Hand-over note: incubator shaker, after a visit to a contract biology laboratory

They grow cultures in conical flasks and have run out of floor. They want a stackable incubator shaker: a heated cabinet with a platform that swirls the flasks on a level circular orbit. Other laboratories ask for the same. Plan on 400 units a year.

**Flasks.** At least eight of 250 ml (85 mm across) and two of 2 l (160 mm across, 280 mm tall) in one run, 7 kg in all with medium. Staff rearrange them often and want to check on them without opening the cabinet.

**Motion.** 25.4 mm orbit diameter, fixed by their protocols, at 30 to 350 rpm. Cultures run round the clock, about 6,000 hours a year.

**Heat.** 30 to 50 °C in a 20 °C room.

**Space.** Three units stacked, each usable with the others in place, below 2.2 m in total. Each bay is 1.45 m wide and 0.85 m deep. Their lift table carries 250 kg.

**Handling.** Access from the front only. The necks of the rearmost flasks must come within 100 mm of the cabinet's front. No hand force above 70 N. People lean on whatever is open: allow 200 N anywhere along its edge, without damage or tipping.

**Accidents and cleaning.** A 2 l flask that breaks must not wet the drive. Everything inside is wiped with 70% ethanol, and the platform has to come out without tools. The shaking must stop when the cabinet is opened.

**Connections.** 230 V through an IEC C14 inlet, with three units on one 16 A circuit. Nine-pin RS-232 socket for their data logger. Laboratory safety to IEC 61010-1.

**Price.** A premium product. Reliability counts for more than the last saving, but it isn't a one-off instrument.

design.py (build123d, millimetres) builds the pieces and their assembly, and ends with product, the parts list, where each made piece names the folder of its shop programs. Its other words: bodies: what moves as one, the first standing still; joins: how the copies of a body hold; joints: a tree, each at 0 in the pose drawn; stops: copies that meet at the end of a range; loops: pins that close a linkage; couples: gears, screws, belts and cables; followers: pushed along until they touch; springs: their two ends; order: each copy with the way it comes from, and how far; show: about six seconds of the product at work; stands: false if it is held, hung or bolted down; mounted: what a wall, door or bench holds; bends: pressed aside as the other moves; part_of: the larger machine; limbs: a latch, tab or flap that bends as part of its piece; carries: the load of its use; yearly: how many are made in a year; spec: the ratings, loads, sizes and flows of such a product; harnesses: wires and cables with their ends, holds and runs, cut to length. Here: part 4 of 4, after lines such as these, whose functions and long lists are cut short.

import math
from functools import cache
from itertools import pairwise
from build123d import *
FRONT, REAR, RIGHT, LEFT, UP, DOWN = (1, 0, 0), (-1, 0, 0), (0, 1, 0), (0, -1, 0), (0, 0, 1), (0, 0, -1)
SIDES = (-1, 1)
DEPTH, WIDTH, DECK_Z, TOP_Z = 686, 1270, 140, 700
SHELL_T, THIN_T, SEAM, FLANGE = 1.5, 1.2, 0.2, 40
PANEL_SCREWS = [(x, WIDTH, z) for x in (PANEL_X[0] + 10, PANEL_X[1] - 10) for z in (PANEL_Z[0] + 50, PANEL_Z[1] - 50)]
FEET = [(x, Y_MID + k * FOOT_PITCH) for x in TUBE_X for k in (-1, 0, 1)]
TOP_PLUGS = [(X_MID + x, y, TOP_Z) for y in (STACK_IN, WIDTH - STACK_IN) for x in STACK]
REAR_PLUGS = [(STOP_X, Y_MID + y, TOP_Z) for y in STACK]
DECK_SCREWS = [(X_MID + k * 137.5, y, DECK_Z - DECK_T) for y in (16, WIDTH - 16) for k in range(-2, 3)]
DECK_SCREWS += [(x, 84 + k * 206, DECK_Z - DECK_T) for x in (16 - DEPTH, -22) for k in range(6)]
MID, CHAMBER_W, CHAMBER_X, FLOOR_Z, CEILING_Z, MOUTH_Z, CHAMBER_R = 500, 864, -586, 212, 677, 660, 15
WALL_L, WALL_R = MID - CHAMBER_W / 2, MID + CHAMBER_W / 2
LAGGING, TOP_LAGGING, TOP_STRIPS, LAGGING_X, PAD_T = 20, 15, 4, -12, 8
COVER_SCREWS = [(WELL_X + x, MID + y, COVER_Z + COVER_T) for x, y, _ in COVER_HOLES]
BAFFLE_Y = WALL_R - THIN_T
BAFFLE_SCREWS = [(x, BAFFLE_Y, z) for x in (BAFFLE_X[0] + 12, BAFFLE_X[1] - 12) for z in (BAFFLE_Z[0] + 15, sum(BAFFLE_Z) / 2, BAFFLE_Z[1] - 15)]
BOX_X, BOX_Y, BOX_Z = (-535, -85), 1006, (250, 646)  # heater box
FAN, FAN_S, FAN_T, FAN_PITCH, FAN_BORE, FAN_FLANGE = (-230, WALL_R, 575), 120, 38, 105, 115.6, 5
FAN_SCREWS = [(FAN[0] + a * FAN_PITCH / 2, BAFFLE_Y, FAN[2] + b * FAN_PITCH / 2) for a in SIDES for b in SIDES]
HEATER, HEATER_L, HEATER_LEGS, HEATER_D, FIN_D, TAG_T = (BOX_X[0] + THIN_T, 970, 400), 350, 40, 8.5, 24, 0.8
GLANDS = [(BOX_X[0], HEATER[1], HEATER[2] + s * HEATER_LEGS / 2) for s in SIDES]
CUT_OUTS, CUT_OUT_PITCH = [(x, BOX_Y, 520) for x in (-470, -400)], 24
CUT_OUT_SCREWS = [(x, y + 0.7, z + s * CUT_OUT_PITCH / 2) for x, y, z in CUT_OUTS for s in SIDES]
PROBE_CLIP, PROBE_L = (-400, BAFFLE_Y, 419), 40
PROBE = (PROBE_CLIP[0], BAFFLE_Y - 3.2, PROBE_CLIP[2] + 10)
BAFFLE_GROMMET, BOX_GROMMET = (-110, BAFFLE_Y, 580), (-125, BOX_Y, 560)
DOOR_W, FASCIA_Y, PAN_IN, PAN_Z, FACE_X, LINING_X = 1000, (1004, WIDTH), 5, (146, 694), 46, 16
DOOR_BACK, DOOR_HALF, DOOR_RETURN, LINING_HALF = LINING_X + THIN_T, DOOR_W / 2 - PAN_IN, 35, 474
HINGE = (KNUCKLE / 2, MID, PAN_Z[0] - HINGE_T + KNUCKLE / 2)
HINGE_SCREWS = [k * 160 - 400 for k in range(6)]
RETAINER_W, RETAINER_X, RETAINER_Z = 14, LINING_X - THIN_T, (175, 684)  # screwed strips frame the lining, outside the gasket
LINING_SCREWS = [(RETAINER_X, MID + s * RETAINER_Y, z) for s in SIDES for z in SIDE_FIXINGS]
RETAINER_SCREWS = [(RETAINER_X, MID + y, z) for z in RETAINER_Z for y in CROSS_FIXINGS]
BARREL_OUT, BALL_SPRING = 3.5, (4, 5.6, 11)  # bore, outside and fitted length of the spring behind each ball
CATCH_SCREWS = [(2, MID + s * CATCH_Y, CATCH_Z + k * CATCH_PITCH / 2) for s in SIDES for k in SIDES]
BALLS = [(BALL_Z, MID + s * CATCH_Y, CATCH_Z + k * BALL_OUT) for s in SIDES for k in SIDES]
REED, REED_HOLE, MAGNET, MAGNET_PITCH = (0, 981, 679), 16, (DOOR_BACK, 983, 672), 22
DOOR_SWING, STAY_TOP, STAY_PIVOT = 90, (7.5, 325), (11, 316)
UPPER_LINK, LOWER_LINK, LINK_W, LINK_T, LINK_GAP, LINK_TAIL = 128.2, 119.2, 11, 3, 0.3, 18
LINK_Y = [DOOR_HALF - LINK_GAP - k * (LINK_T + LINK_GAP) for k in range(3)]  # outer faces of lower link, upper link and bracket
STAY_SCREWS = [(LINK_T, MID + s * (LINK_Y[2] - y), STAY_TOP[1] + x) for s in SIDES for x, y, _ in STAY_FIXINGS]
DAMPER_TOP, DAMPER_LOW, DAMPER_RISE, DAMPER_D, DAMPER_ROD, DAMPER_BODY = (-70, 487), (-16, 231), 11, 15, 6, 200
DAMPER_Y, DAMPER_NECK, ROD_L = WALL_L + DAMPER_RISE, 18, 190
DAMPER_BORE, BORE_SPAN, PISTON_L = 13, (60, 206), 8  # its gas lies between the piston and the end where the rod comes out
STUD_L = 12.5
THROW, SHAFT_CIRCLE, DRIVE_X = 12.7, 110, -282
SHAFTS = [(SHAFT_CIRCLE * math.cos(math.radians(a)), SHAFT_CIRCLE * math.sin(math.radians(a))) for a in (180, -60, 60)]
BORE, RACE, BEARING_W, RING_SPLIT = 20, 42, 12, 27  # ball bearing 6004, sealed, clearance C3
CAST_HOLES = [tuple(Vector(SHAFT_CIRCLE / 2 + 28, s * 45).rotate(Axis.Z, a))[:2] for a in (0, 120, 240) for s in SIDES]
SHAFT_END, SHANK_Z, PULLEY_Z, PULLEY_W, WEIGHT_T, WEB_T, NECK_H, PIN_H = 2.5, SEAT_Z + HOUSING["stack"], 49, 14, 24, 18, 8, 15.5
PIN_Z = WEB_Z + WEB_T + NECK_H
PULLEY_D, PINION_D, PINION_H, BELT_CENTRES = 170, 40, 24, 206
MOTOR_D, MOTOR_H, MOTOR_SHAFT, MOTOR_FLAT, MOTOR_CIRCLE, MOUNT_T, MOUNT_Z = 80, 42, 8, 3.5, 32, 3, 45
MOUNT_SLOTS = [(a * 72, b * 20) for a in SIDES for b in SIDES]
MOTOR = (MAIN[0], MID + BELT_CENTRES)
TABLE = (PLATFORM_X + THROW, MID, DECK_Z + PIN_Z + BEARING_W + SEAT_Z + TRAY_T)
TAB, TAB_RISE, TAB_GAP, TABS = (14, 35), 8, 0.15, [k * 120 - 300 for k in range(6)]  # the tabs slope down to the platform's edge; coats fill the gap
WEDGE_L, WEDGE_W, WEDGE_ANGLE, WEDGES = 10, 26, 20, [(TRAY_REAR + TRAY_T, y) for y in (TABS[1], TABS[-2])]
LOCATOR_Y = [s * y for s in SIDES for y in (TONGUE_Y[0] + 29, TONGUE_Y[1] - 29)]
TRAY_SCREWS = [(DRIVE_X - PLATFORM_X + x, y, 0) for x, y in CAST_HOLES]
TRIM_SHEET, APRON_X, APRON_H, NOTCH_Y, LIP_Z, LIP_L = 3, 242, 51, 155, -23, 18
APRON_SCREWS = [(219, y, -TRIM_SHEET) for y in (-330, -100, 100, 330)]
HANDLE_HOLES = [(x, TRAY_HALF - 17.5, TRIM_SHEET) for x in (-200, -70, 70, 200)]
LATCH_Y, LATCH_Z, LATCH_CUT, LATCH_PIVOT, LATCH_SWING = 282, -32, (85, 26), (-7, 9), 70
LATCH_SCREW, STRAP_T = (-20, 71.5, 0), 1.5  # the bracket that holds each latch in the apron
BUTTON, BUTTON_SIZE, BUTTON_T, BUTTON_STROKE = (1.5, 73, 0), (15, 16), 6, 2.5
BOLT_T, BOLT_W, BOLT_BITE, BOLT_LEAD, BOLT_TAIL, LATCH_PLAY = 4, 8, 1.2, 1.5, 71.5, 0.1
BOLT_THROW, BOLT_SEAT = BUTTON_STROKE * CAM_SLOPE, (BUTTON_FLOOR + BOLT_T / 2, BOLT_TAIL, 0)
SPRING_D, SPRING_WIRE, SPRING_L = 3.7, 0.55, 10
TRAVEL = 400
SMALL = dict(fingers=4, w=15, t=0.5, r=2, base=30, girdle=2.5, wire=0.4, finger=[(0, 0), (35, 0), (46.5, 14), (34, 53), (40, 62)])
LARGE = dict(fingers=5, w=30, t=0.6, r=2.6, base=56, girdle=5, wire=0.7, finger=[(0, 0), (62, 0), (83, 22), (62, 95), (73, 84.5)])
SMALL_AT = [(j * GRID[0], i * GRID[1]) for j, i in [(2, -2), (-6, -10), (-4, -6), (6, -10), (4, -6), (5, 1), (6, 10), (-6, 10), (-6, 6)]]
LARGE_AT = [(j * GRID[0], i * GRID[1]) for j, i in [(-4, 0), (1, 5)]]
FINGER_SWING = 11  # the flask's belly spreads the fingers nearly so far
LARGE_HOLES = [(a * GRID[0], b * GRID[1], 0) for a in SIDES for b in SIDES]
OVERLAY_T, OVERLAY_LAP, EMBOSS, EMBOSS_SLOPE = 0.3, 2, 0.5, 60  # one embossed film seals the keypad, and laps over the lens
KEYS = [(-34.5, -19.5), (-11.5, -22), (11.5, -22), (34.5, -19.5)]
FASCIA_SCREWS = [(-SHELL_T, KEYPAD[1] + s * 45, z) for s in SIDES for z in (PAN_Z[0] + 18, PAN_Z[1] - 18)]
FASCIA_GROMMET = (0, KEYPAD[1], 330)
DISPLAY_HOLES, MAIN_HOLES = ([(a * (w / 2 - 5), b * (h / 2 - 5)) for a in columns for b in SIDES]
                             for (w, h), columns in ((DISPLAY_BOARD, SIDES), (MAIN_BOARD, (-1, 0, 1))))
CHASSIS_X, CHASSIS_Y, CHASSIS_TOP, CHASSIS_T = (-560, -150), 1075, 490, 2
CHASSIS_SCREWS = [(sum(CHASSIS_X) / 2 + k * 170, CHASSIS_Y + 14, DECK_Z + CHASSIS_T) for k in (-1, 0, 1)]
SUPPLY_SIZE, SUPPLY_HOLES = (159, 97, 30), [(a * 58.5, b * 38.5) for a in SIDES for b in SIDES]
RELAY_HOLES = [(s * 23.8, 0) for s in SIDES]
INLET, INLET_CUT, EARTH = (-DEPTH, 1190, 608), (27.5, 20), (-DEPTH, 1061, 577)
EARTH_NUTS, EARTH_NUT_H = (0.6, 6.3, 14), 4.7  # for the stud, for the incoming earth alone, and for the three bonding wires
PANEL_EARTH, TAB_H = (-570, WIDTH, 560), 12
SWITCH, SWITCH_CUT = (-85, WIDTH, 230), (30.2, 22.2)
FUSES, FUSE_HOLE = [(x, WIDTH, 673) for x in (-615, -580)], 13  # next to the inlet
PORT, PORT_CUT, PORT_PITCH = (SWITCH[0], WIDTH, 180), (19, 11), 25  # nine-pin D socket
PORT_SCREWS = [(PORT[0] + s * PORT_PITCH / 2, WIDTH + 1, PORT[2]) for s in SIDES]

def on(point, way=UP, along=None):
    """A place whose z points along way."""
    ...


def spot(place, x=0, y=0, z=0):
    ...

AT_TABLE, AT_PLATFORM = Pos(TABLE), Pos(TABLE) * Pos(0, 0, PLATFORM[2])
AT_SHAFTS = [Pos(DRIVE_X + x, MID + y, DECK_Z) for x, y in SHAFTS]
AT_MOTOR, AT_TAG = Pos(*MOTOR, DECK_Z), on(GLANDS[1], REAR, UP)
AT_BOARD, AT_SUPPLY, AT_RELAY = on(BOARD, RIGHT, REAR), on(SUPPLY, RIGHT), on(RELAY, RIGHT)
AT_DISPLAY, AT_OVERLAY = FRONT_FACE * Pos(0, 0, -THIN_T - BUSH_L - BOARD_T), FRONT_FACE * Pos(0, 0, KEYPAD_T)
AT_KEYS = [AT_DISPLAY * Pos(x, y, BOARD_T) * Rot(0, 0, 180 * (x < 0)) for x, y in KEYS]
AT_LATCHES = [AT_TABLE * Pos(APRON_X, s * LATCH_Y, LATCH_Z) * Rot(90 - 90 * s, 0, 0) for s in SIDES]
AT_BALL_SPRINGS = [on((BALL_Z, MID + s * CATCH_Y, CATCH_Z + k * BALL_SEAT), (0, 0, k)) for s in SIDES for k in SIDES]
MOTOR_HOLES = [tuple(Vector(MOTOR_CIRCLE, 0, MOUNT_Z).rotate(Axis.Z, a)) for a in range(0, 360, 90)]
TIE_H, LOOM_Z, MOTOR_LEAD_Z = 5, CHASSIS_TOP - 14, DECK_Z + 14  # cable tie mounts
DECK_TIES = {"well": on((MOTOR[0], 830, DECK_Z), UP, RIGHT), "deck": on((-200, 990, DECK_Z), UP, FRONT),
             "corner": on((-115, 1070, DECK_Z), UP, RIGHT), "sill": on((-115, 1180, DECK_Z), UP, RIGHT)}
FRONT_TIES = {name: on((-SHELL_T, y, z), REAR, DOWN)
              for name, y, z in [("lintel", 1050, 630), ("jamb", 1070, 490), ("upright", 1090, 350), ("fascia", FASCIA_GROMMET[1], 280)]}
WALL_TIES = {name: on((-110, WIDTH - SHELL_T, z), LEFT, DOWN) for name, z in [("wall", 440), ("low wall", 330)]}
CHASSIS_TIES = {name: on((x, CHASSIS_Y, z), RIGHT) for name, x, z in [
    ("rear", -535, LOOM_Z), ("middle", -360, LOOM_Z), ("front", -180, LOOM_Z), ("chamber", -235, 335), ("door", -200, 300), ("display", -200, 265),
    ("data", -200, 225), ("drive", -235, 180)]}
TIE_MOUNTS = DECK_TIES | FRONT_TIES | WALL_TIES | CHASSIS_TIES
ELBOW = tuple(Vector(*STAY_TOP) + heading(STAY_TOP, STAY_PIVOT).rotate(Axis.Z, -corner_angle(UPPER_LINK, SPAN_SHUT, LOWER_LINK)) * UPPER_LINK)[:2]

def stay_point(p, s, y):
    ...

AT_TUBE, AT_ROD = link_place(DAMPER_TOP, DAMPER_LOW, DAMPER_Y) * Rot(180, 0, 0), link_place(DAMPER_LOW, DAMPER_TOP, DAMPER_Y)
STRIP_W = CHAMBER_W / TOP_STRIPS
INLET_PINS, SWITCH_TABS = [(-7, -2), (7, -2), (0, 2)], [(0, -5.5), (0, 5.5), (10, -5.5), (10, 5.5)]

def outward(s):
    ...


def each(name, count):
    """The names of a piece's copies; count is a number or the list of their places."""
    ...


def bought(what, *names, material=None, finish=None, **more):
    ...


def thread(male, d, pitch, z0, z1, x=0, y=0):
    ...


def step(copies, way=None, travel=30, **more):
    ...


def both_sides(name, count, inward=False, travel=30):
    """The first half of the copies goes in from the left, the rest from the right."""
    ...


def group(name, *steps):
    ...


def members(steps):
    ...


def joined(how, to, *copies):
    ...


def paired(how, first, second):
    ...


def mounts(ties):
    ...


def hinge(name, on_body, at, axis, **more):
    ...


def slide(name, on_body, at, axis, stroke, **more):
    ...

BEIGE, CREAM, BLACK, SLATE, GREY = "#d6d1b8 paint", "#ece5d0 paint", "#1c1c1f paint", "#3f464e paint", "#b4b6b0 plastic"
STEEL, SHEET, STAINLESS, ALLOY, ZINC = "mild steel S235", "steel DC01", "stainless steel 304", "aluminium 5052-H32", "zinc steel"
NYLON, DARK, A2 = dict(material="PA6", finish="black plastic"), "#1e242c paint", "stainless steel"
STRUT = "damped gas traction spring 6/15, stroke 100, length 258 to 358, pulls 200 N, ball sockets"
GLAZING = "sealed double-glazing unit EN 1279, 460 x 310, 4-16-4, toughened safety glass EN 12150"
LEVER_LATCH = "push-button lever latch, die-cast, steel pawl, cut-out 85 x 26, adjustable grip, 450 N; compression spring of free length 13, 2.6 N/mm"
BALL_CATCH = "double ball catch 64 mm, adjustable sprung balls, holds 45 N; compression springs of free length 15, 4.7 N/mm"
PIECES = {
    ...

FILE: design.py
    **bought("V-ring seal V-50A for shafts of 48 to 53, NBR", "V-ring", material="rubber NBR", finish="black rubber", grams=5),
    **bought("ribbed belt 4 PJ 762", "Belt", material="rubber CR", finish="black rubber", grams=28),
    **bought("brushless motor 24 V 50 W, 2000 rpm, 80 x 42, shaft 8, Hall sensors", "Motor", material="aluminium", finish="black paint", grams=700,
             threads=[thread(False, 5, 0.8, z, z - 9, x, y) for x, y, z in MOTOR_HOLES]),
    **bought("brushless motor 24 V 50 W, 2000 rpm, 80 x 42, shaft 8, Hall sensors", "Motor shaft", material="steel C45", finish="steel", grams=25),
    **bought("axial fan 120 x 120 x 38, 24 V 7 W, 185 m3/h, for air to 90 C", "Fan frame", "Fan rotor", material="PBT-GF30",
             finish="black plastic", grams=150),
    **bought("finned tubular heating element 230 V 500 W, moving air, U 40 x 350, M14", "Heater", material="stainless steel", grams=480,
             threads=[thread(True, 14, 1.5, -15, 0, s * HEATER_LEGS / 2) for s in SIDES]),
    **bought("snap-disc limit thermostat 90 C, normally closed, 250 V 10 A", "Limit thermostat", material="bakelite",
             finish="black plastic", grams=6),
    **bought("thermal cut-out, 120 C, hand reset, 10 A", "Thermal cut-out", material="bakelite", finish="black plastic", grams=7),
    **bought("temperature probe Pt1000, 4 x 40, with cable", "Temperature probe", material="stainless steel", finish="black plastic", grams=4),
    **bought("nylon P-clip 4 mm, 10 wide", "Probe clip", **NYLON, grams=0.6, flexible=True),
    **bought("rubber grommet for a 12 mm hole, 12 x 8", "Small grommet", material="rubber EPDM", finish="black rubber", grams=1),
    **bought("rubber grommet for a 25 mm hole, 25 x 19", "Large grommet", material="rubber EPDM", finish="black rubber", grams=3),
    **bought(LEVER_LATCH, "Latch housing", material="zinc", finish=BLACK, grams=90,
             threads=[{"male": False, "d": 5, "pitch": 0.8, "from": LATCH_SCREW, "to": spot(Pos(LATCH_SCREW), 11)}]),
    **bought(LEVER_LATCH, "Latch lever", material="steel C45", finish=BLACK, grams=60),
    **bought(LEVER_LATCH, "Latch button", material="zinc", finish=BLACK, grams=6),
    **bought(LEVER_LATCH, "Latch bolt", material=A2, grams=2),
    **bought(LEVER_LATCH, "Latch spring", material=A2, grams=0.2),
    **bought("mounting bracket for a lever latch", "Latch bracket", material=A2, grams=11),
    **bought("stainless garter spring 2.5 x 0.4 wire, free length 200", "Small girdle", "Stretched girdle", material=A2, grams=3.5, flexible=True),
    **bought("stainless garter spring 5 x 0.7 wire, free length 385", "Large girdle", material=A2, grams=23, flexible=True),
    **bought("conical flask 250 ml, 85 x 145", "Flask", material="glass", finish="clear", grams=110, prop=True),
    **bought(GLAZING, "Pane", material="glass", finish="clear", grams=1425),
    **bought(GLAZING, "Glazing spacer", material="aluminium", finish="black paint", grams=250),
    **bought("piano hinge 60 x 1.5, 900 long, stainless, holes every 160", "Fixed leaf", "Door leaf", material="stainless steel", grams=420),
    **bought(BALL_CATCH, "Catch", material="brass", finish="nickel", grams=30),
    **bought(BALL_CATCH, "Catch ball", material="stainless steel", grams=0.9),
    **bought(BALL_CATCH, "Catch spring", material=A2, grams=0.5),
    **bought("strike for a double ball catch", "Strike", material="brass", finish="nickel", grams=8),
    **bought("door magnet for reed switch, screw-on", "Door magnet", material="ABS", finish="white plastic", grams=5),
    **bought("reed switch, snap-in 16 mm, 24 V 0.5 A, with leads", "Reed switch", material="ABS", finish="white plastic", grams=6),
    **bought("low-head shoulder screw 5 x 3.3, M4, hardened, nickel-plated", "Top pivot", "Elbow pivot", "Door pivot", material="alloy steel 42CrMo4",
             finish="nickel", grams=1.5, threads=[thread(True, 4, 0.7, 0, -LINK_T)]),
    **bought("ball stud 10 mm, M6 x 12.5", "Ball stud", material=ZINC, grams=10, threads=[thread(True, 6, 1, 0, -STUD_L)]),
    **bought(STRUT, "Damper tube", material=STEEL, finish="black paint", grams=110),
    **bought(STRUT, "Damper rod", material="steel C45", finish="chrome", grams=50), **bought(STRUT, "Damper piston", material="aluminium", grams=2),
    **bought("tactile switch 6 x 6 x 9.5, surface mount, 2.6 N", "Key switch", "Key plunger", **NYLON, grams=0.2),
    **bought("enclosed power supply 24 V 150 W, 6.5 A, 159 x 97 x 30", "Power supply", material="aluminium", grams=480,
             threads=[thread(False, 3, 0.5, 0, 4, *p) for p in SUPPLY_HOLES]),
    **bought("solid state relay 10 A, 24 to 380 V AC, control 3 to 32 V DC", "Heater relay", material="PBT-GF30", finish="white plastic", grams=100),
    **bought("IEC appliance inlet C14, 10 A, snap-in, 1.5 mm panel", "Mains inlet", **NYLON, grams=11),
    **bought("double-pole rocker switch 250 V 16 A, snap-in 30.2 x 22.2", "Switch housing", "Switch rocker", **NYLON, grams=8),
    **bought("snap-in fuse holder 5 x 20 with time-delay fuse 8 A 250 V", "Fuse holder", **NYLON, grams=8),
    **bought("self-adhesive cable tie mount 19 x 19", "Tie mount", material="PA6", finish="white plastic", grams=0.8),
    **bought("D-sub 9 panel socket, solder cups", "Data socket", material=ZINC, finish="nickel", grams=6),
}

SMALL_CLAMPS, LARGE_CLAMPS = each("Small clamp", SMALL_AT), each("Large clamp", LARGE_AT)
CLAMP_SCREWS = len(SMALL_AT) + len(LARGE_AT) * len(LARGE_HOLES)
SLEEVES, BLOCKS, TRIM_SCREWS = each("Girdle sleeve", LARGE["fingers"] * len(LARGE_AT)), each("Trim block", 8), each("Trim screw", 16)
INNER, OUTER, BORE_CLIPS, SHAFT_CLIPS = each("Inner ring", 9), each("Outer ring", 9), each("Bore circlip", 6), each("Shaft circlip", 6)
KEY_CAPS, STAYS = ["End key-1", "Arrow key-1", "Arrow key-2", "End key-2"], {"left": 1, "right": 2}
SMALL_GIRDLES = ["Stretched girdle-1"] + each("Small girdle", SMALL_AT[1:])
GIRDLES = {g: SLEEVES[k * LARGE["fingers"]:][:LARGE["fingers"]] for k, g in enumerate(each("Large girdle", LARGE_AT))}
GASKETS = each("Long gasket", 2) + each("Short gasket", 2)


def trim_steps(name, first):
    """Each trim gets its two blocks, goes on from the front and is screwed from behind."""
    steps = []
    for k, part in enumerate((f"{name} low trim", f"{name} top trim")):
        n = first + 2 * k
        steps += [group(part, step(part + "-1"), step(BLOCKS[n:n + 2], REAR, 80)), step("@" + part, FRONT, 60),
                  step(TRIM_SCREWS[2 * n:2 * n + 4], REAR)]
    return steps


DOOR = [
    step("Door pan-1"), *both_sides("Lug nut", 4, True, 10), *trim_steps("Door", 0),
    step("Window seal-2", REAR, 50), step(each("Pane", 2) + ["Glazing spacer-1"], REAR, 50), step("Window seal-1", REAR, 50),
    step("Door foam-1", REAR, 50), step("Door foam-2", REAR, 50),
    group("lining", step("Door lining-1"), step("Damper doubler-1", FRONT), step(each("Guide strip", 2) + ["Damper bracket-1"], REAR),
          step(each("Guide screw", 6), FRONT), step(each("Damper screw", 2) + each("Stop pin", 2), REAR),
          step("Ball stud-2", LEFT, 15), step("Stud nut-1", RIGHT, 15)),
    step("@lining", REAR, 50), step(each("Side retainer", 2) + each("Cross retainer", 2), REAR),
    step(each("Lining screw", LINING_SCREWS + RETAINER_SCREWS), REAR),
    step(each("Strike", 2) + ["Door magnet-1"], REAR), step(each("Strike screw", 6), REAR),
]
PLATFORM_STEPS = [
    group("apron", step("Apron-1"), step(each("Apron stud", LOCATOR_Y), FRONT), step(each("Locating pin", LOCATOR_Y), REAR)),
    step("Platform-1"), step("@apron", DOWN), step(each("Apron screw", APRON_SCREWS), DOWN),
    step(each("Side handle", 2), UP), step(each("Handle screw", 2 * HANDLE_HOLES), UP),
    step(SMALL_CLAMPS + LARGE_CLAMPS, UP), step(each("Small clamp floor", SMALL_AT) + each("Large clamp floor", LARGE_AT), UP, 100),
    step(each("Clamp screw", CLAMP_SCREWS), UP, 100),
    step(SMALL_GIRDLES, UP),
    *[s for g, tubes in GIRDLES.items() for s in (group(g, step(g), step(tubes, along=g)), step("@" + g, UP))],
]
CRANK = [step("Eccentric shaft-1"), step("Shaft key-1", FRONT), step("Counterweight-1", DOWN, 100), step("Drive pulley-1", DOWN, 100),
         step("Pulley circlip-1", DOWN, 60)]
CRANK_PLATE_STEPS = [step("Crank plate-1"), step(OUTER[6:] + INNER[6:], DOWN), step(BORE_CLIPS[3:], DOWN)]
TRAY = [step("Sub-platform-1"), step(each("Centring wedge", WEDGES), UP), step(each("Hold-down tab", TABS), FRONT)]
OUT_OF_BAY, OUT_OF_BOTTOM, TOP_MATS = [0, 250, 0], [0, 0, DECK_Z - TOP_Z], each("Top lagging", TOP_STRIPS)
# The screws of drive, table, clamps, stays and damper go in with thread-locking fluid
ORDER = [
    step("Deck-1"), step(each("Mount nut", MOUNT_SLOTS), DOWN), step(each("Base tube", 2), DOWN), step(each("Cross tube", 2), DOWN, 80),
    *both_sides("Side bar", 2),
    step(each("Foot bush", FEET), DOWN),
    step(each("Lock nut", FEET), DOWN), step(each("Foot", FEET), DOWN, 60),
    group("drive", step("Bearing housing-1"), step(OUTER[:3] + INNER[:3], UP, 60), step(each("Bearing spacer", 3) + each("Inner spacer", 3), UP, 50),
          step(OUTER[3:6] + INNER[3:6], UP), step(BORE_CLIPS[:3], UP),
          step(["Eccentric shaft-2", "Eccentric shaft-3"], UP, 60), group("crank", *CRANK), step("@crank", UP, 110), step(SHAFT_CLIPS[:3], DOWN)),
    step("@drive", UP), step(each("Housing bolt", CAST_HOLES), DOWN),
    group("motor", step("Motor mount-1"), step(["Motor-1", "Motor shaft-1"], DOWN, 80), step(each("Motor screw", MOTOR_HOLES), UP),
          step("Motor pulley-1", UP), step("Pulley screw-1", FRONT)),
    step("@motor", UP, 80), step(each("Mount washer", MOUNT_SLOTS), UP), step(each("Mount screw", MOUNT_SLOTS), UP),
    step("Belt-1", in_place="wound"),  # endless: it is laid over the pulleys, and the motor slid out to tension it
    step(mounts(DECK_TIES), UP),
    group("cabinet",
          group("chamber", step("Liner-1"), step(each("Baffle nut", BAFFLE_SCREWS), RIGHT), step("Well curb-1", UP), step("Liner cap-1", UP),
                step("Heater box-1", RIGHT), step("Damper pad-1", LEFT)),
          step("@chamber"),
          group("front", step("Front-1"), step(each("Stay doubler", 2), REAR), step("Post-5", REAR, 40)), step("@front", FRONT, 50),
          group("hood", step("Hood-1"), step(each("Panel nut", PANEL_SCREWS), LEFT, 10), step(each("Top bar", 2), DOWN), step("Rear bar-1", DOWN),
                step(["Post-1", "Post-3"], REAR, 50), step(["Post-2", "Post-4"], FRONT, 50)),
          step("@hood", REAR, 720), step("Back-1", REAR, 40),
          # The weldment is coated bare; the mats then go in through its open bottom, the top ones by way of the electrics bay
          *[step(strip, path=[[-30, 0, 0], [0, BOX_Y + 4 - WALL_L - k * STRIP_W, 0], OUT_OF_BOTTOM]) for k, strip in enumerate(TOP_MATS)],
          step("Side lagging-1", path=[[0, -PAD_T, 0], [-35, 0, 0], OUT_OF_BOTTOM]), step(["Rear lagging-1", "Box lagging-1"], path=[OUT_OF_BOTTOM]),
          step("Floor lagging-1", path=[[0, 0, -20], [-35, 0, 0], OUT_OF_BOTTOM])),
    step("@cabinet", UP, 150), step(each("Deck screw", DECK_SCREWS), DOWN),
    step(mounts(FRONT_TIES), path=[[-200, 0, -30], OUT_OF_BAY]), step(mounts(WALL_TIES), path=[[0, -30, 0], [-100, 0, 0], OUT_OF_BAY]),
    step(each("Top plug", TOP_PLUGS) + each("Rear plug", REAR_PLUGS), UP),
    step("Heater-1", path=[[45, 0, 0], [0, -200, 0], [520, 0, 0]]), step("Earth tag-1", REAR, 40), step(each("Gland nut", GLANDS), REAR, 40),
    step(["Limit thermostat-1", "Thermal cut-out-1", "Small grommet-2"], RIGHT), step(each("Thermostat screw", CUT_OUT_SCREWS), RIGHT),
    group("baffle", step("Baffle-1"), step(["Fan frame-1", "Fan rotor-1"], RIGHT), step(each("Fan screw", FAN_SCREWS) + ["Probe clip-1"], LEFT),
          *[step(each("Fan nut", FAN_SCREWS)[2 * k:2 * k + 2], path=[[0, 8, 0], [s * 30, 0, 0]]) for k, s in enumerate(SIDES)],
          step("Small grommet-1", LEFT),
          step("Temperature probe-1", REAR, 40), step("Clip screw-1", LEFT)),
    step("@baffle", path=[[0, -60, 0], [600, 0, 0]]), step(each("Baffle screw", BAFFLE_SCREWS), LEFT),
    # For the belt, the next steps are undone: the tray unscrews, the crank plate lifts off its pins, and the cover follows
    group("cover", step("Spill cover-1"), step(each("Cover collar", SHAFTS), UP), step("Cover gasket-1", DOWN)),
    step("@cover", path=[[0, 0, 70], [600, 0, 0]]), step(each("Cover screw", COVER_SCREWS) + each("V-ring", SHAFTS), UP, 40),
    group("crank plate", *CRANK_PLATE_STEPS), step("@crank plate", path=[[0, 0, 30], [500, 0, 0]]), step(SHAFT_CLIPS[3:], UP),
    group("tray", *TRAY), step("@tray", path=[[0, 0, 60], [600, 0, 0]]), step(each("Tray screw", TRAY_SCREWS), UP),
    group("platform", *PLATFORM_STEPS), step("@platform", FRONT, 600),
    *[step([f"Latch {part}-{k}" for part in ("housing", "lever", "button", "bolt", "spring")], FRONT, 150,
           turn={"at": spot(at, 0, -3), "axis": (0, 0, -s), "angle": 90}) for k, at, s in zip((1, 2), AT_LATCHES, SIDES)],
    *[step(f"Latch {part}-{k}", path=[[-25, 0, 0], [0, s * 55, 0], [200, 0, 0]]) for k, s in zip((1, 2), SIDES) for part in ("bracket", "screw")],
    step("Flask-1", UP, 80),
    *[step(c, FRONT) for c in GASKETS], step(each("Catch", 2) + each("Catch ball", BALLS) + each("Catch spring", BALLS), FRONT),
    step("Reed switch-1", FRONT), step("Large grommet-1", FRONT),
    step(each("Catch screw", CATCH_SCREWS), FRONT),
    step(["Fixed leaf-1", "Door leaf-1"], FRONT), step(each("Hinge screw", HINGE_SCREWS), FRONT),
    *[s for k, way, back in ((1, LEFT, RIGHT), (2, RIGHT, LEFT)) for s in (
        group(f"stay {k}", step(f"Upper link-{k}"), step(f"Stay pin-{k}", way), step(f"Lower link-{k}", way), step(f"Elbow pivot-{k}", back),
              step(f"Stay bracket-{k}", back), step(f"Top pivot-{k}", back)),
        step(f"@stay {k}", FRONT))],
    step(each("Bracket screw", STAY_SCREWS), FRONT), step("Ball stud-1", RIGHT),
    group("door", *DOOR, step(["Damper tube-1", "Damper rod-1", "Damper piston-1"], LEFT, 12)),
    step("@door", path=[[0, 10, 0], [150, 0, 0]]), step(each("Leaf screw", HINGE_SCREWS), DOWN),
    *both_sides("Stay lug", 2), *both_sides("Lug screw", 4), *both_sides("Door pivot", 2),
    group("fascia", step("Fascia pan-1"), step(each("Weld bush", DISPLAY_HOLES), REAR), *trim_steps("Fascia", 4), step("Keypad bezel-1", FRONT),
          step("Display lens-1", FRONT), step("Keypad overlay-1", FRONT),
          group("display", step("Display board-1"), step(each("Key switch", KEYS) + each("Key plunger", KEYS), FRONT), step(KEY_CAPS, FRONT)),
          step("@display", REAR, 50), step(each("Display screw", DISPLAY_HOLES), REAR)),
    step("@fascia", FRONT, 60), *[step(each("Fascia screw", FASCIA_SCREWS)[k::2], path=[[-30, 0, 0], [0, 0, -s * 80], [-170, 0, 0], OUT_OF_BAY])
                                  for k, s in enumerate(SIDES)],
    group("electrics", step("Chassis-1"), step(each("Board standoff", MAIN_HOLES), LEFT),
          step(["Main board-1", "Power supply-1", "Heater relay-1"] + mounts(CHASSIS_TIES), RIGHT),
          step(each("Board screw", MAIN_HOLES) + each("Relay screw", RELAY_HOLES), RIGHT), step(each("Supply screw", SUPPLY_HOLES), LEFT)),
    step("@electrics", path=[[0, 0, 70], [-25, 0, 0], OUT_OF_BAY]),
    step(each("Chassis screw", CHASSIS_SCREWS), path=[[0, 0, 12], [0, 60, 0], [0, 0, 60], OUT_OF_BAY]),
    step(["Mains inlet-1", "Earth stud-1"], REAR),
    *[step(part, path=[[100, 0, 0], OUT_OF_BAY]) for part in ["Earth washer-1"] + each("Earth nut", EARTH_NUTS)],
    step(["Switch housing-1", "Switch rocker-1"], RIGHT), step(each("Fuse holder", FUSES) + ["Data socket-1"], RIGHT, 45),
    step(each("Socket screw", PORT_SCREWS), RIGHT), step(each("Socket nut", PORT_SCREWS), path=[[0, -30, 0], [-120, 0, 30], OUT_OF_BAY]),
    group("panel", step("Service panel-1"), step("Earth tab-1", LEFT)), step("@panel", RIGHT), step(each("Panel screw", PANEL_SCREWS), RIGHT),
    *both_sides("Stacking rail", 2), *both_sides("Rail washer", 6), *both_sides("Rail bolt", 6),
    step(each("Rail washer", 12)[6:], UP, 10), step(each("Stacking bolt", TOP_PLUGS), UP), step("Rear stop-1", REAR),
    step(each("Stop bolt", REAR_PLUGS), UP),
]


# Wiring

def terminals(copy, by, out, pins, **more):
    """Wire ends on a bought unit; pins gives the place of each."""
    middle = tuple(sum(axis) / len(pins) for axis in zip(*pins.values()))
    return {"on": copy, "by": by, "at": middle, "out": out, "pins": pins, **more}


def leads(copy, at, out, **more):
    return {"on": copy, "by": "lead", "at": at, "out": out, **more}


def earth_ring(z, out):
    return {"on": "Earth stud-1", "by": "ring M5", "at": spot(on(EARTH, FRONT), z=SHELL_T + EARTH_NUT_H + z), "out": out, "row": FRONT}


def plug(ref, copy="Main board-1", **more):
    return {"board": copy, "ref": ref, **more}


def tied(bundle, *names, **more):
    """Ties round a bundle of that thickness."""
    return {n: {"tie": mounts([n])[0], "at": spot(TIE_MOUNTS[n], z=TIE_H + bundle / 2), "along": tuple(TIE_MOUNTS[n].x_axis.direction), **more}
            for n in names}


def branch(at, along):
    return {"at": at, "along": along}


def pair(place, x, y, z):
    return {"1": spot(place, -x, -y, z), "2": spot(place, x, y, z)}


def straight(first, second, size, amps, nets, colours, skip=0):
    """Wires from pin to like pin; skip leaves out pins of the second end."""
    return [[net, f"{first}.{k}", f"{second}.{k + skip}", f"{size} {colour}", amps]
            for k, (net, colour) in enumerate(zip(nets.split(), colours.split()), 1)]


WIRED, SPADE, LOOM_Y = "Socket screw-2", "spade 6.3", CHASSIS_Y + 12
LIVE, NEUTRAL, GREEN = (f"1 mm2 silicone {colour}" for colour in ("brown", "blue", "green-yellow"))
SUPPLY_PINS = {pin: spot(AT_SUPPLY, SUPPLY_SIZE[0] / 2, (k - 3) * 9.5, 10)
               for k, pin in enumerate(("L", "N", "PE", "0V", "spare 0V", "spare 24V", "24V"))}
RELAY_PINS = [pair(AT_RELAY * Pos(s * 30, 0), 0, -s * 14, 8) for s in SIDES]  # clockwise: load, load, control plus, control minus
HARNESSES = [
    {"name": "Mains", "after": WIRED,
     "ends": {"inlet": terminals("Mains inlet-1", SPADE, FRONT,
                                 {pin: spot(on(INLET, REAR, LEFT), *p, -24) for pin, p in zip(("L", "N", "PE"), INLET_PINS)}),
              "earth": earth_ring(EARTH_NUTS[0], RIGHT),
              **{f"bond{k + 1}": earth_ring(EARTH_NUTS[1] + k, out) for k, out in enumerate((DOWN, (0, 1, -1), (0, 1, 1)))},
              **{f"fuse{k}": terminals(f"Fuse holder-{k}", SPADE, LEFT, pair(on(p, RIGHT), 4.5, 0, -38)) for k, p in enumerate(FUSES, 1)},
              "switch": terminals("Switch housing-1", SPADE, LEFT,
                                  {str(k): spot(on(SWITCH, RIGHT, UP), *p, -26) for k, p in enumerate(SWITCH_TABS, 1)}),
              "supply": terminals("Power supply-1", "ferrule", FRONT, {pin: SUPPLY_PINS[pin] for pin in ("L", "N", "PE")}),
              "relay": terminals("Heater relay-1", "ferrule", REAR, RELAY_PINS[0]),
              **{name: terminals(copy, SPADE, RIGHT, pair(on(p, RIGHT), 6, 0, 20))
                 for name, copy, p in zip(("limit", "cutout"), ("Limit thermostat-1", "Thermal cut-out-1"), CUT_OUTS)},
              "heater": terminals("Heater-1", SPADE, REAR, pair(on(HEATER, FRONT, UP), HEATER_LEGS / 2, 0, -35)),
              "sheath": terminals("Earth tag-1", SPADE, REAR, {"1": spot(AT_TAG, 18 - TAG_T / 2, 0, TAB_H)}),
              "panel": terminals("Earth tab-1", SPADE, LEFT, {"1": spot(on(PANEL_EARTH, LEFT), z=TAB_H)})},
     "holds": {**tied(8, "rear", "middle", "front", *WALL_TIES), "y1": branch((-620, 1120, 550), (1, -1, -1)),
               "y2": branch((-580, LOOM_Y, LOOM_Z + 8), FRONT),
               "y3": branch((-480, LOOM_Y, LOOM_Z), FRONT), "y4": branch((-410, LOOM_Y, LOOM_Z), FRONT), "y5": branch((-320, LOOM_Y, LOOM_Z), FRONT),
               "y0": branch((-600, 1165, 608), LEFT)},

     "runs": [{"via": ["y0", 90, "y1", 90, "y2", 48, "rear", 57, "y3", 75, "y4", 52, "middle", 42, "y5", 145, "front", 240, "wall", 112,
                       "low wall", 160, "switch"], "cover": "ties"},
              ["y0", 65, "inlet"], ["y0", 95, "fuse1"], ["y0", 95, "fuse2"],
              ["y1", 90, "earth"], ["y1", 100, "bond1"], ["y1", 80, "bond2"], ["y1", 100, "bond3"],
              ["y1", 230, "panel"], ["y2", 170, "heater"], ["y2", 150, "sheath"],
              ["y3", 85, (-472, LOOM_Y, 508), "limit"], ["y4", 85, (-402, LOOM_Y, 508), "cutout"],  # clear of the chassis' edge
              ["y5", 90, "supply"], ["y5", 100, "relay"]],
     "wires": [["PE", "inlet.PE", "earth.1", GREEN], ["PE", "bond1.1", "supply.PE", GREEN],
               ["PE", "bond2.1", "sheath.1", GREEN], ["PE", "bond3.1", "panel.1", GREEN],
               ["L", "inlet.L", "fuse1.1", LIVE, 3], ["L fused", "fuse1.2", "switch.1", LIVE, 3], ["L on", "switch.3", "relay.1", LIVE, 3],
               ["L on", "relay.1", "supply.L", LIVE, 0.8],
               ["N", "inlet.N", "fuse2.1", NEUTRAL, 3], ["N fused", "fuse2.2", "switch.2", NEUTRAL, 3],
               ["N on", "switch.4", "supply.N", NEUTRAL, 3], ["N on", "supply.N", "heater.2", NEUTRAL, 2.2],
               ["heat", "relay.2", "limit.1", LIVE, 2.2], ["heat limited", "limit.2", "cutout.1", LIVE, 2.2],
               ["heat safe", "cutout.2", "heater.1", LIVE, 2.2]]},
    {"name": "24 V", "after": WIRED, "ends": {"supply": terminals("Power supply-1", "ferrule", FRONT,
                                                                  {"1": SUPPLY_PINS["24V"], "2": SUPPLY_PINS["0V"]}), "board": plug("J1")},
     "runs": [["supply", 130, "board"]], "wires": straight("supply", "board", "AWG20", 3, "VIN GND", "red black")},
    {"name": "Relay control", "after": WIRED, "ends": {"relay": terminals("Heater relay-1", "ferrule", FRONT, RELAY_PINS[1]), "board": plug("J5")},
     "runs": [["relay", 275, (-185, 1105, 365), (-300, 1120, 345), "board"]],
     "wires": straight("board", "relay", "AWG24", 0.01, "+5V RELAY", "red white")},
    {"name": "Motor", "after": WIRED,
     "ends": {"motor": leads("Motor-1", (MOTOR[0], MOTOR[1] + MOTOR_D / 2, MOTOR_LEAD_Z), RIGHT, after="Tie mount-1"), "phases": plug("J2"),
              "hall": plug("J3")},
     "holds": {**tied(6, "well", "deck", "corner", after="Tie mount-1"), **tied(6, "drive"), "y": branch((-310, 1115, 178), REAR)},
     "runs": [{"via": ["motor", 90, "well", 285, "deck", 135, "corner", 145, "drive", 90, "y"], "cover": "braid"}, ["y", 100, "phases"],
              ["y", 60, "hall"]],
     "wires": straight("phases", "motor", "AWG20", 2.2, "U V W", "yellow green blue")
     + straight("hall", "motor", "AWG26", 0.02, "+5V HALL1 HALL2 HALL3 GND", "red yellow green blue black", skip=3)},
    {"name": "Chamber", "after": WIRED,
     "ends": {"fan": leads("Fan frame-1", (FAN[0] + FAN_S / 2 - 0.2, FAN[1] + 28, FAN[2]), FRONT, after="@baffle"),
              "probe": leads("Temperature probe-1", spot(on(PROBE, FRONT), z=PROBE_L / 2), FRONT, after="@baffle"),
              "board": plug("J4", fitted_in_place=True)},
     "holds": {**tied(4, "chamber"), "y": branch((BOX_GROMMET[0], BOX_Y - 22, BOX_GROMMET[2]), RIGHT),
               **{f"grille{k}": {"tie": "Baffle-1", "at": (x, BAFFLE_Y - 1.2, z), "along": way}
                  for k, (x, z, way) in enumerate([(-270, 437, FRONT), (-150, 473, (1, 0, 1))], 1)}},
     "runs": [["probe", 112, "grille1", 128, "grille2", 180, *[spot(on(BAFFLE_GROMMET, LEFT), z=z) for z in (6, -12)], "y"], ["fan", 60, "y"],
              {"via": ["y", 365, (BOX_GROMMET[0], BOX_Y + 30, BOX_GROMMET[2]), (-120, 1070, 420), "chamber", 135, "board"], "cover": "sleeve"}],
     "wires": straight("fan", "board", "AWG24", 0.3, "+24V GND", "red black") + straight("probe", "board", "AWG26 PTFE", 0.001, "PROBE GND",
         "black black", skip=2)},
    {"name": "Door", "after": WIRED, "ends": {"reed": leads("Reed switch-1", spot(on(REED, FRONT), z=-20), REAR), "board": plug("J6")},
     "holds": tied(2, "lintel", "jamb", "upright", "door"),
     "runs": [["reed", 140, (-52, 1015, 675), "lintel", 150, "jamb", 150, "upright", 230, "door", 135, "board"]],
     "wires": straight("board", "reed", "AWG26", 0.001, "DOOR GND", "white black")},
    {"name": "Display", "after": WIRED, "ends": {"panel": plug("J1", "Display board-1", after="@display"), "board": plug("J8")},
     "holds": tied(4, "fascia", "display"),
     "runs": [{"via": ["panel", 160, spot(on(FASCIA_GROMMET, FRONT), z=8), spot(on(FASCIA_GROMMET, FRONT), z=-12), "fascia", 235, "display", 115,
                       "board"], "cover": "ties"}],
     "wires": straight("board", "panel", "AWG26", 0.15, "+5V GND MOSI LOAD SCK KEYS", "red black orange yellow green blue")},
    {"name": "Data", "after": WIRED, "ends": {"port": terminals("Data socket-1", "solder", LEFT,
        {str(pin): spot(on(PORT, RIGHT), (3 - pin) * 2.77, 1.4, -9) for pin in (2, 3, 5)}), "board": plug("J7")},
     "holds": tied(2, "sill", "data"), "runs": [["port", 100, "sill", 180, "data", 120, "board"]],
     "wires": [["RS_TX", "board.1", "port.2", "AWG26 orange"], ["RS_RX", "board.2", "port.3", "AWG26 yellow"],
               ["GND", "board.3", "port.5", "AWG26 black"]]},
]


def act(name, joint, grip, at, by, curve):
    return {"act": name, "joint": joint, "from": curve[0][0], "to": curve[-1][0], "grip": grip, "at": at, "hold": "Deck-1", "by": by, "curve": curve,
            "source": "worked"}


def finger_limb(k):
    """A finger of the clamp that holds the flask; it bends outward from its root."""
    turn = Rot(0, 0, 360 * k / SMALL["fingers"])
    root = Pos(FLASK_AT) * turn * Rot(0, 0, 45) * Pos(SMALL["finger"][1])
    box = (turn * Pos(0, 0, 2 * SMALL["t"]) * Box(*[SMALL["finger"][-1][1]] * 3, align=Align.MIN)).bounding_box()
    return {"name": f"finger {k + 1}", "of": "Small clamp-1", "box": [tuple(box.min), tuple(box.max)], "at": spot(root),
            "axis": tuple(root.y_axis.direction), "range": [0, FINGER_SWING]}


# Where the hand works
DOOR_TOP, DOOR_FACE = (RETAINER_X, MID, PAN_Z[1] - 4), (75, MID, 657)
PULL_LIP, APRON_FACE = spot(AT_TABLE, APRON_X - TRIM_SHEET, 0, LIP_Z + 6), spot(AT_TABLE, APRON_X, 0, LIP_Z / 2)
LATCHES_OPEN = {"left latch": LATCH_SWING, "right latch": LATCH_SWING}
BUTTONS_IN = {"left button": BUTTON_STROKE, "right button": BUTTON_STROKE}
CRANK_PINS = [spot(at, THROW, 0, PIN_Z + BEARING_W / 2) for at in AT_SHAFTS]
FLASK_AT = spot(AT_PLATFORM, *SMALL_AT[0])
LATCH_TIP, FLASK_NECK = spot(AT_LATCHES[1], 1.5, 58), spot(Pos(FLASK_AT), 17, 0, 130)
CATCHES = [[ball, f"Strike-{k // 2 + 1}"] for k, ball in enumerate(each("Catch ball", BALLS))]
GUIDES = [["Platform-1", "Sub-platform-1"], *[["Apron-1", strip] for strip in each("Guide strip", 2)]]  # 97 N slide dry on these
PINS = [["Apron-1", pin] for pin in each("Stop pin", 2)]
SEATS = [["Platform-1", seat] for seat in each("Centring wedge", WEDGES) + each("Hold-down tab", TABS)]
GRIP = [["Small clamp-1", "Flask-1"], ["Stretched girdle-1", "Flask-1"]]
FINGERS = [GRIP[0], "Stretched girdle-1"]
WAIST_R, WAIST_Z = SMALL["finger"][-2]
WAISTS = [spot(Pos(FLASK_AT) * Rot(0, 0, 45), s * WAIST_R, 0, WAIST_Z) for s in SIDES]
DOOR_HOLD = [*CATCHES, *each("Catch spring", BALLS), ["Damper rod-1", "Damper tube-1"]]
BOLT = ["Latch bolt-2", "Latch lever-2"]
ACTS = [
    act("switch on", "rocker", "Switch rocker-1", spot(on(SWITCH, RIGHT, UP), 10, 0, 5.3), ["spring of the bought switch"],
        [(0, 0), (5, 5), (9, 0), (14, -1), (16, 4)]),
    act("key press", "key 1", "End key-1", spot(AT_OVERLAY, *KEYS[0], EMBOSS), ["dome of the bought switch", "film that the finger presses through"],
        [(0, 0.5), (0.15, 3.2), (0.25, 2.4), (0.3, 5)]),
    act("door open", "door", "Cross retainer-2", DOOR_TOP, DOOR_HOLD,
        [(0, 56), (0.2, 4), (0.4, -32), (1, -9), (30, -26), (60, -41), (DOOR_SWING, -47)]),
    act("lid latch button", "right button", "Latch button-2", spot(AT_LATCHES[1], *BUTTON),
        ["Latch spring-2", BOLT, ["Latch bolt-2", "Latch button-2"]], [(0, 12), (1.7, 15), (1.8, 11), (BUTTON_STROKE, 12)]),
    act("drawer pull", "platform", "Apron-1", PULL_LIP, GUIDES + PINS, [(0, 32), (10, 27), (TRAVEL - 0.5, 24), (TRAVEL, 35)]),
    act("spring clamp, flask out", "flask", "Flask-1", FLASK_NECK, FINGERS,
        [(0, 9), (5, 12), (9, 23), (20, 21), (30, 17), (36, -2), (44, -17), (52, -6), (53, 1), (70, 1)]),
    act("spring clamp, flask in", "flask", "Flask-1", FLASK_NECK, FINGERS,
        [(70, -1), (53, -1), (52, 12), (44, 32), (36, 17), (30, 0), (9, -6), (0.5, -3), (0, 10)]),
    act("drawer push", "platform", "Apron-1", APRON_FACE, GUIDES + SEATS, [(TRAVEL, 28), (TRAVEL - 10, 24), (0.5, 27), (0, 40)]),
    act("lid latch shut", "right latch", "Latch lever-2", LATCH_TIP, [BOLT, ["Latch lever-2", "Sub-platform-1"]],
        [(LATCH_SWING, 2), (15, 4), (4, 25), (0, 10)]),
    act("door shut", "door", "Door top trim-1", DOOR_FACE, DOOR_HOLD,
        [(DOOR_SWING, 49), (60, 43), (30, 28), (1, 10), (0.6, 49), (0.4, 61), (0, -22)]),
]
product = {
    "name": "Stackable incubator shaker",
    "yearly": 400,
    "part_of": "stack of incubator shakers",
    "pieces": PIECES,
    "bodies": {
        "frame": ["Deck-1"],
        "motor": ["Motor shaft-1", "Motor pulley-1", "Pulley screw-1"],
        "crank": members(CRANK) + INNER[0::3] + SHAFT_CLIPS[0::3] + ["Inner spacer-1", "V-ring-1"],
        "left idler": ["Eccentric shaft-2"] + INNER[1::3] + SHAFT_CLIPS[1::3] + ["Inner spacer-2", "V-ring-2"],
        "right idler": ["Eccentric shaft-3"] + INNER[2::3] + SHAFT_CLIPS[2::3] + ["Inner spacer-3", "V-ring-3"],
        "table": ["Crank plate-1"] + OUTER[6:] + BORE_CLIPS[3:] + members(TRAY) + each("Tray screw", TRAY_SCREWS),
        "platform": members(PLATFORM_STEPS) + each("Latch housing", 2) + each("Latch spring", 2) + each("Latch bracket", 2) + each("Latch screw", 2),
        "flask": ["Flask-1"],
        "door": members(DOOR) + ["Door leaf-1"] + each("Leaf screw", HINGE_SCREWS) + each("Stay lug", 2) + each("Lug screw", 4),
        **{f"{side} {body}": [f"Latch {part}-{k}"] for side, k in STAYS.items()
           for body, part in (("latch", "lever"), ("button", "button"), ("bolt", "bolt"))},
        **{f"{side} upper link": [f"Upper link-{k}", f"Stay pin-{k}", f"Top pivot-{k}"] for side, k in STAYS.items()},
        **{f"{side} lower link": [f"Lower link-{k}", f"Elbow pivot-{k}", f"Door pivot-{k}"] for side, k in STAYS.items()},
        "damper": ["Damper tube-1"], "damper rod": ["Damper rod-1", "Damper piston-1"], "fan": ["Fan rotor-1"], "rocker": ["Switch rocker-1"],
        **{f"ball {k + 1}": [ball] for k, ball in enumerate(each("Catch ball", BALLS))},
        **{f"key {k + 1}": [cap, f"Key plunger-{k + 1}"] for k, cap in enumerate(KEY_CAPS)},
    },
    "joins": [
        *joined("weld", "Deck-1", *each("Base tube", 2), *each("Cross tube", 2), *each("Side bar", 2)),
        *joined("weld", "Base tube-1", *each("Foot bush", FEET)[:3]), *joined("weld", "Base tube-2", *each("Foot bush", FEET)[3:]),
        *joined("weld", "Hood-1", "Back-1", "Front-1", "Rear bar-1", *each("Top bar", 2), *each("Post", 4)),
        *paired("weld", each("Post", 4), ["Top bar-1"] * 2 + ["Top bar-2"] * 2),
        *joined("weld", "Front-1", "Post-5", *each("Stay doubler", 2)), ["Stay doubler-2", "Post-5", "weld"],
        *joined("weld", "Liner-1", "Front-1", "Well curb-1", "Liner cap-1", "Heater box-1", "Damper pad-1"), ["Liner cap-1", "Front-1", "weld"],
        *joined("weld", "Sub-platform-1", *each("Hold-down tab", TABS), *each("Centring wedge", WEDGES)),
        ["Damper doubler-1", "Door lining-1", "weld"], ["Earth tab-1", "Service panel-1", "weld"],
        *joined("glue", "Spill cover-1", "Cover gasket-1", *each("Cover collar", SHAFTS)),
        *paired("press", each("V-ring", SHAFTS), each("Eccentric shaft", SHAFTS)),
        *joined("glue", "Liner-1", "Side lagging-1", "Floor lagging-1"), ["Rear lagging-1", "Liner cap-1", "glue"],
        ["Box lagging-1", "Heater box-1", "glue"], *joined("rests", "Liner cap-1", *TOP_MATS),
        *joined("glue", "Front-1", *GASKETS), *joined("glue", "Door pan-1", "Door foam-1", "Window seal-2"), ["Door foam-2", "Door foam-1", "glue"],
        *paired("glue", each("Window seal", 2), each("Pane", 2)),
        *paired("glue", BLOCKS, [f"{name} {part} trim-1" for name in ("Door", "Fascia") for part in ("low", "low", "top", "top")]),
        *joined("glue", "Fascia pan-1", "Keypad bezel-1", "Display lens-1"), *paired("glue", KEY_CAPS, each("Key plunger", KEYS)),
        *joined("glue", "Keypad overlay-1", "Keypad bezel-1", "Display lens-1"),
        *[j for ties, base in ((DECK_TIES, "Deck-1"), (FRONT_TIES, "Front-1"), (WALL_TIES, "Hood-1"), (CHASSIS_TIES, "Chassis-1"))
          for j in joined("glue", base, *mounts(ties))],
        *joined("solder", "Display board-1", *each("Key switch", KEYS)),
        *joined("press", "Hood-1", *each("Panel nut", PANEL_SCREWS)), *joined("press", "Liner-1", *each("Baffle nut", BAFFLE_SCREWS)),
        *joined("press", "Door pan-1", *each("Lug nut", 4)),
        *joined("weld", "Fascia pan-1", *each("Weld bush", DISPLAY_HOLES)), *joined("press", "Chassis-1", *each("Board standoff", MAIN_HOLES)),
        *joined("press", "Bearing housing-1", *OUTER[:6]), *joined("press", "Crank plate-1", *OUTER[6:]),
        *paired("press", INNER[:6], each("Eccentric shaft", 3) * 2),
        *paired("press", each("Stay pin", 2), each("Upper link", 2)), *joined("press", "Deck-1", *each("Mount nut", MOUNT_SLOTS)),
        *paired("snap", SHAFT_CLIPS + ["Pulley circlip-1"], each("Eccentric shaft", 3) * 3),
        *paired("snap", BORE_CLIPS, ["Bearing housing-1"] * 3 + ["Crank plate-1"] * 3),
        *joined("snap", "Hood-1", "Switch housing-1", *each("Fuse holder", FUSES)), ["Mains inlet-1", "Back-1", "snap"],
        *joined("snap", "Front-1", "Reed switch-1", "Large grommet-1"), *paired("snap", each("Small grommet", 2), ["Baffle-1", "Heater box-1"]),
        *joined("press", "Apron-1", *each("Apron stud", LOCATOR_Y)), ["Probe clip-1", "Temperature probe-1", "clamp"],
        *paired("snap", SMALL_GIRDLES + list(GIRDLES), SMALL_CLAMPS + LARGE_CLAMPS),  # stretched a tenth, to 3 and 7 N, under the lips
        *[j for g, tubes in GIRDLES.items() for j in joined("press", g, *tubes)],
    ],
    "joints": [
        hinge("motor", "frame", spot(AT_MOTOR, z=MOUNT_Z), UP),
        *[hinge(name, "frame", spot(at, z=SHANK_Z), UP) for name, at in zip(("crank", "left idler", "right idler"), AT_SHAFTS)],
        hinge("table", "crank", CRANK_PINS[0], UP),
        hinge("door", "frame", HINGE, RIGHT, range=[0, DOOR_SWING], holds_by=["Catch ball-1", "Strike-1"]),
        *[slide(f"ball {k + 1}", "frame", p, (0, 0, SIDES[k % 2]), 1.2, range=[-0.2, 1.2]) for k, p in enumerate(BALLS)],
        *[hinge(f"{side} upper link", "frame", stay_point(STAY_TOP, s, LINK_Y[2]), RIGHT) for side, s in zip(STAYS, SIDES)],
        *[hinge(f"{side} lower link", f"{side} upper link", stay_point(ELBOW, s, LINK_Y[1]), RIGHT) for side, s in zip(STAYS, SIDES)],
        hinge("damper", "frame", (DAMPER_TOP[0], DAMPER_Y, DAMPER_TOP[1]), RIGHT),
        slide("damper rod", "damper", (DAMPER_LOW[0], DAMPER_Y, DAMPER_LOW[1]), (DAMPER_LOW[0] - DAMPER_TOP[0], 0, DAMPER_LOW[1] - DAMPER_TOP[1]), 97,
              range=[-3, 97]),
        *[hinge(f"{side} latch", "platform", spot(at, *LATCH_PIVOT), (0, 0, -s), range=[0, LATCH_SWING],
                after={"door": DOOR_SWING, f"{side} button": BUTTON_STROKE}, holds_by=[f"Latch lever-{k}", f"Latch bolt-{k}"])
          for (side, k), at, s in zip(STAYS.items(), AT_LATCHES, SIDES)],
        *[slide(f"{side} button", "platform", spot(at, *BUTTON), REAR, BUTTON_STROKE, after={"door": DOOR_SWING})
          for side, at in zip(STAYS, AT_LATCHES)],
        *[slide(f"{side} bolt", "platform", spot(at, *BOLT_SEAT), outward(s), BOLT_THROW + LATCH_PLAY)
          for side, at, s in zip(STAYS, AT_LATCHES, SIDES)],
        slide("platform", "table", TABLE, FRONT, TRAVEL, after={"door": DOOR_SWING, **LATCHES_OPEN}, lifts_off=True,
              holds_by=["Latch lever-1", "Sub-platform-1"]),
        slide("flask", "platform", FLASK_AT, UP, 70, after={"door": DOOR_SWING, **LATCHES_OPEN, "platform": TRAVEL}, loose=True,
              holds_by=["Small clamp-1", "Flask-1"]),
        hinge("fan", "frame", FAN, RIGHT),
        hinge("rocker", "frame", spot(on(SWITCH, RIGHT, UP), z=1), FRONT, range=[0, 16], holds_by=["Switch rocker-1", "Switch housing-1"]),
        *[slide(f"key {k + 1}", "frame", spot(at, z=3), REAR, 0.3) for k, at in enumerate(AT_KEYS)],
    ],
    "stops": [
        {"joint": "door", "at": DOOR_SWING, "between": ["Stay pin-1", "Lower link-1"]},
        {"joint": "platform", "at": 0, "between": ["Platform-1", "Centring wedge-1"]},
        {"joint": "platform", "at": TRAVEL, "between": ["Apron-1", "Stop pin-1"]},
    ],
    "loops": [
        *[{"between": ["table", name], "at": at, "axis": UP} for name, at in zip(("left idler", "right idler"), CRANK_PINS[1:])],
        *[{"between": [f"{side} lower link", "door"], "at": stay_point(STAY_PIVOT, s, DOOR_HALF), "axis": RIGHT} for side, s in zip(STAYS, SIDES)],
        {"between": ["damper rod", "door"], "type": "ball", "at": (DAMPER_LOW[0], DAMPER_Y, DAMPER_LOW[1]), "axis": RIGHT},
    ],
    "couples": [{"follows": "crank", "drive": "motor", "between": ["Drive pulley-1", "Motor pulley-1"], "belt": "Belt-1"}],
    "limbs": [finger_limb(k) for k in range(SMALL["fingers"])],
    "followers": [
        *[{"joint": f"ball {k + 1}", "between": touching, "toward": -1} for k, touching in enumerate(CATCHES)],
        *[{"joint": f"{side} bolt", "between": [f"Latch {part}-{k}" for part in ("bolt", "button", "lever")], "toward": -1}
          for side, k in STAYS.items()],
        *[{"joint": f"finger {k + 1}", "between": [f"finger {k + 1}", "Flask-1"], "toward": -1} for k in range(SMALL["fingers"])],
    ],
    "springs": [
        {"copy": "Damper piston-1", "from": ["damper", spot(AT_TUBE, BORE_SPAN[1])], "to": ["damper rod", spot(AT_ROD, ROD_L - PISTON_L)]},
        *[{"copy": f"Catch spring-{k}", "from": [f"ball {k}", spot(at)], "to": ["frame", spot(at, z=BALL_SPRING[2])]}
          for k, at in enumerate(AT_BALL_SPRINGS, 1)],
        *[{"copy": f"Latch spring-{k}", "from": [f"{side} bolt", spot(at, *BOLT_SEAT)], "to": ["platform", spot(at * Pos(BOLT_SEAT), y=SPRING_L)]}
          for (side, k), at in zip(STAYS.items(), AT_LATCHES)],
        {"copy": "Stretched girdle-1", "from": ["finger 3", WAISTS[0]], "to": ["finger 1", WAISTS[1]]},
    ],
    "bends": GRIP,
    "order": ORDER,
    "harnesses": HARNESSES,
    # Stacked, its rails and stop are bolted to the unit below. The feet, which only the lowest unit keeps, are drawn screwed in as well
    "stands": False,
    "mounted": each("Stacking rail", 2) + ["Rear stop-1"],
    "carries": [{"on": ["Platform-1"], "newtons": 80}, {"on": each("Top bar", 2), "newtons": 4000}],  # flasks; two loaded units above
    "spec": {
        "size": [770, WIDTH, TOP_Z], "volts": 230, "hot": {"Heater-1": 300},
        "grams": 193000, "watts": 800,  # rated input; heater, motor and fan together take about 600 W
        "range_c": [25, 60],  # it only heats, from 5 above a room of 20
        "mates": [["Top bar-1", "M12"], ["Platform-1", "M5"]], "rpm": 400, "wetted": ["Flask-1"], "meets": ["water", "ethanol"],
        "work": [{"drive": "motor", "by": "motor", "out": "crank", "newtons": 600, "rated": 240}],  # torques in N mm
        "loads": [{"on": "Crank plate-1", "newtons": 580, "way": FRONT}],  # 26 kg on the throw at 400 rpm
        "acts": ACTS,
    },
    "show": [
        {"light": True, "seconds": 0.3},
        {"move": {"door": DOOR_SWING}, "seconds": 1.2},
        {"move": BUTTONS_IN, "seconds": 0.2},
        {"move": LATCHES_OPEN, "seconds": 0.4},
        {"move": {"platform": TRAVEL, **dict.fromkeys(BUTTONS_IN, 0)}, "seconds": 0.9},
        {"move": {"platform": 0}, "seconds": 0.7},
        {"move": dict.fromkeys(LATCHES_OPEN, 0), "seconds": 0.3},
        {"move": {"door": 0}, "seconds": 0.9},
        {"move": {"motor": 3 * 360 * PULLEY_D / PINION_D, "fan": 3600}, "seconds": 2, "steady": True},
    ],
}
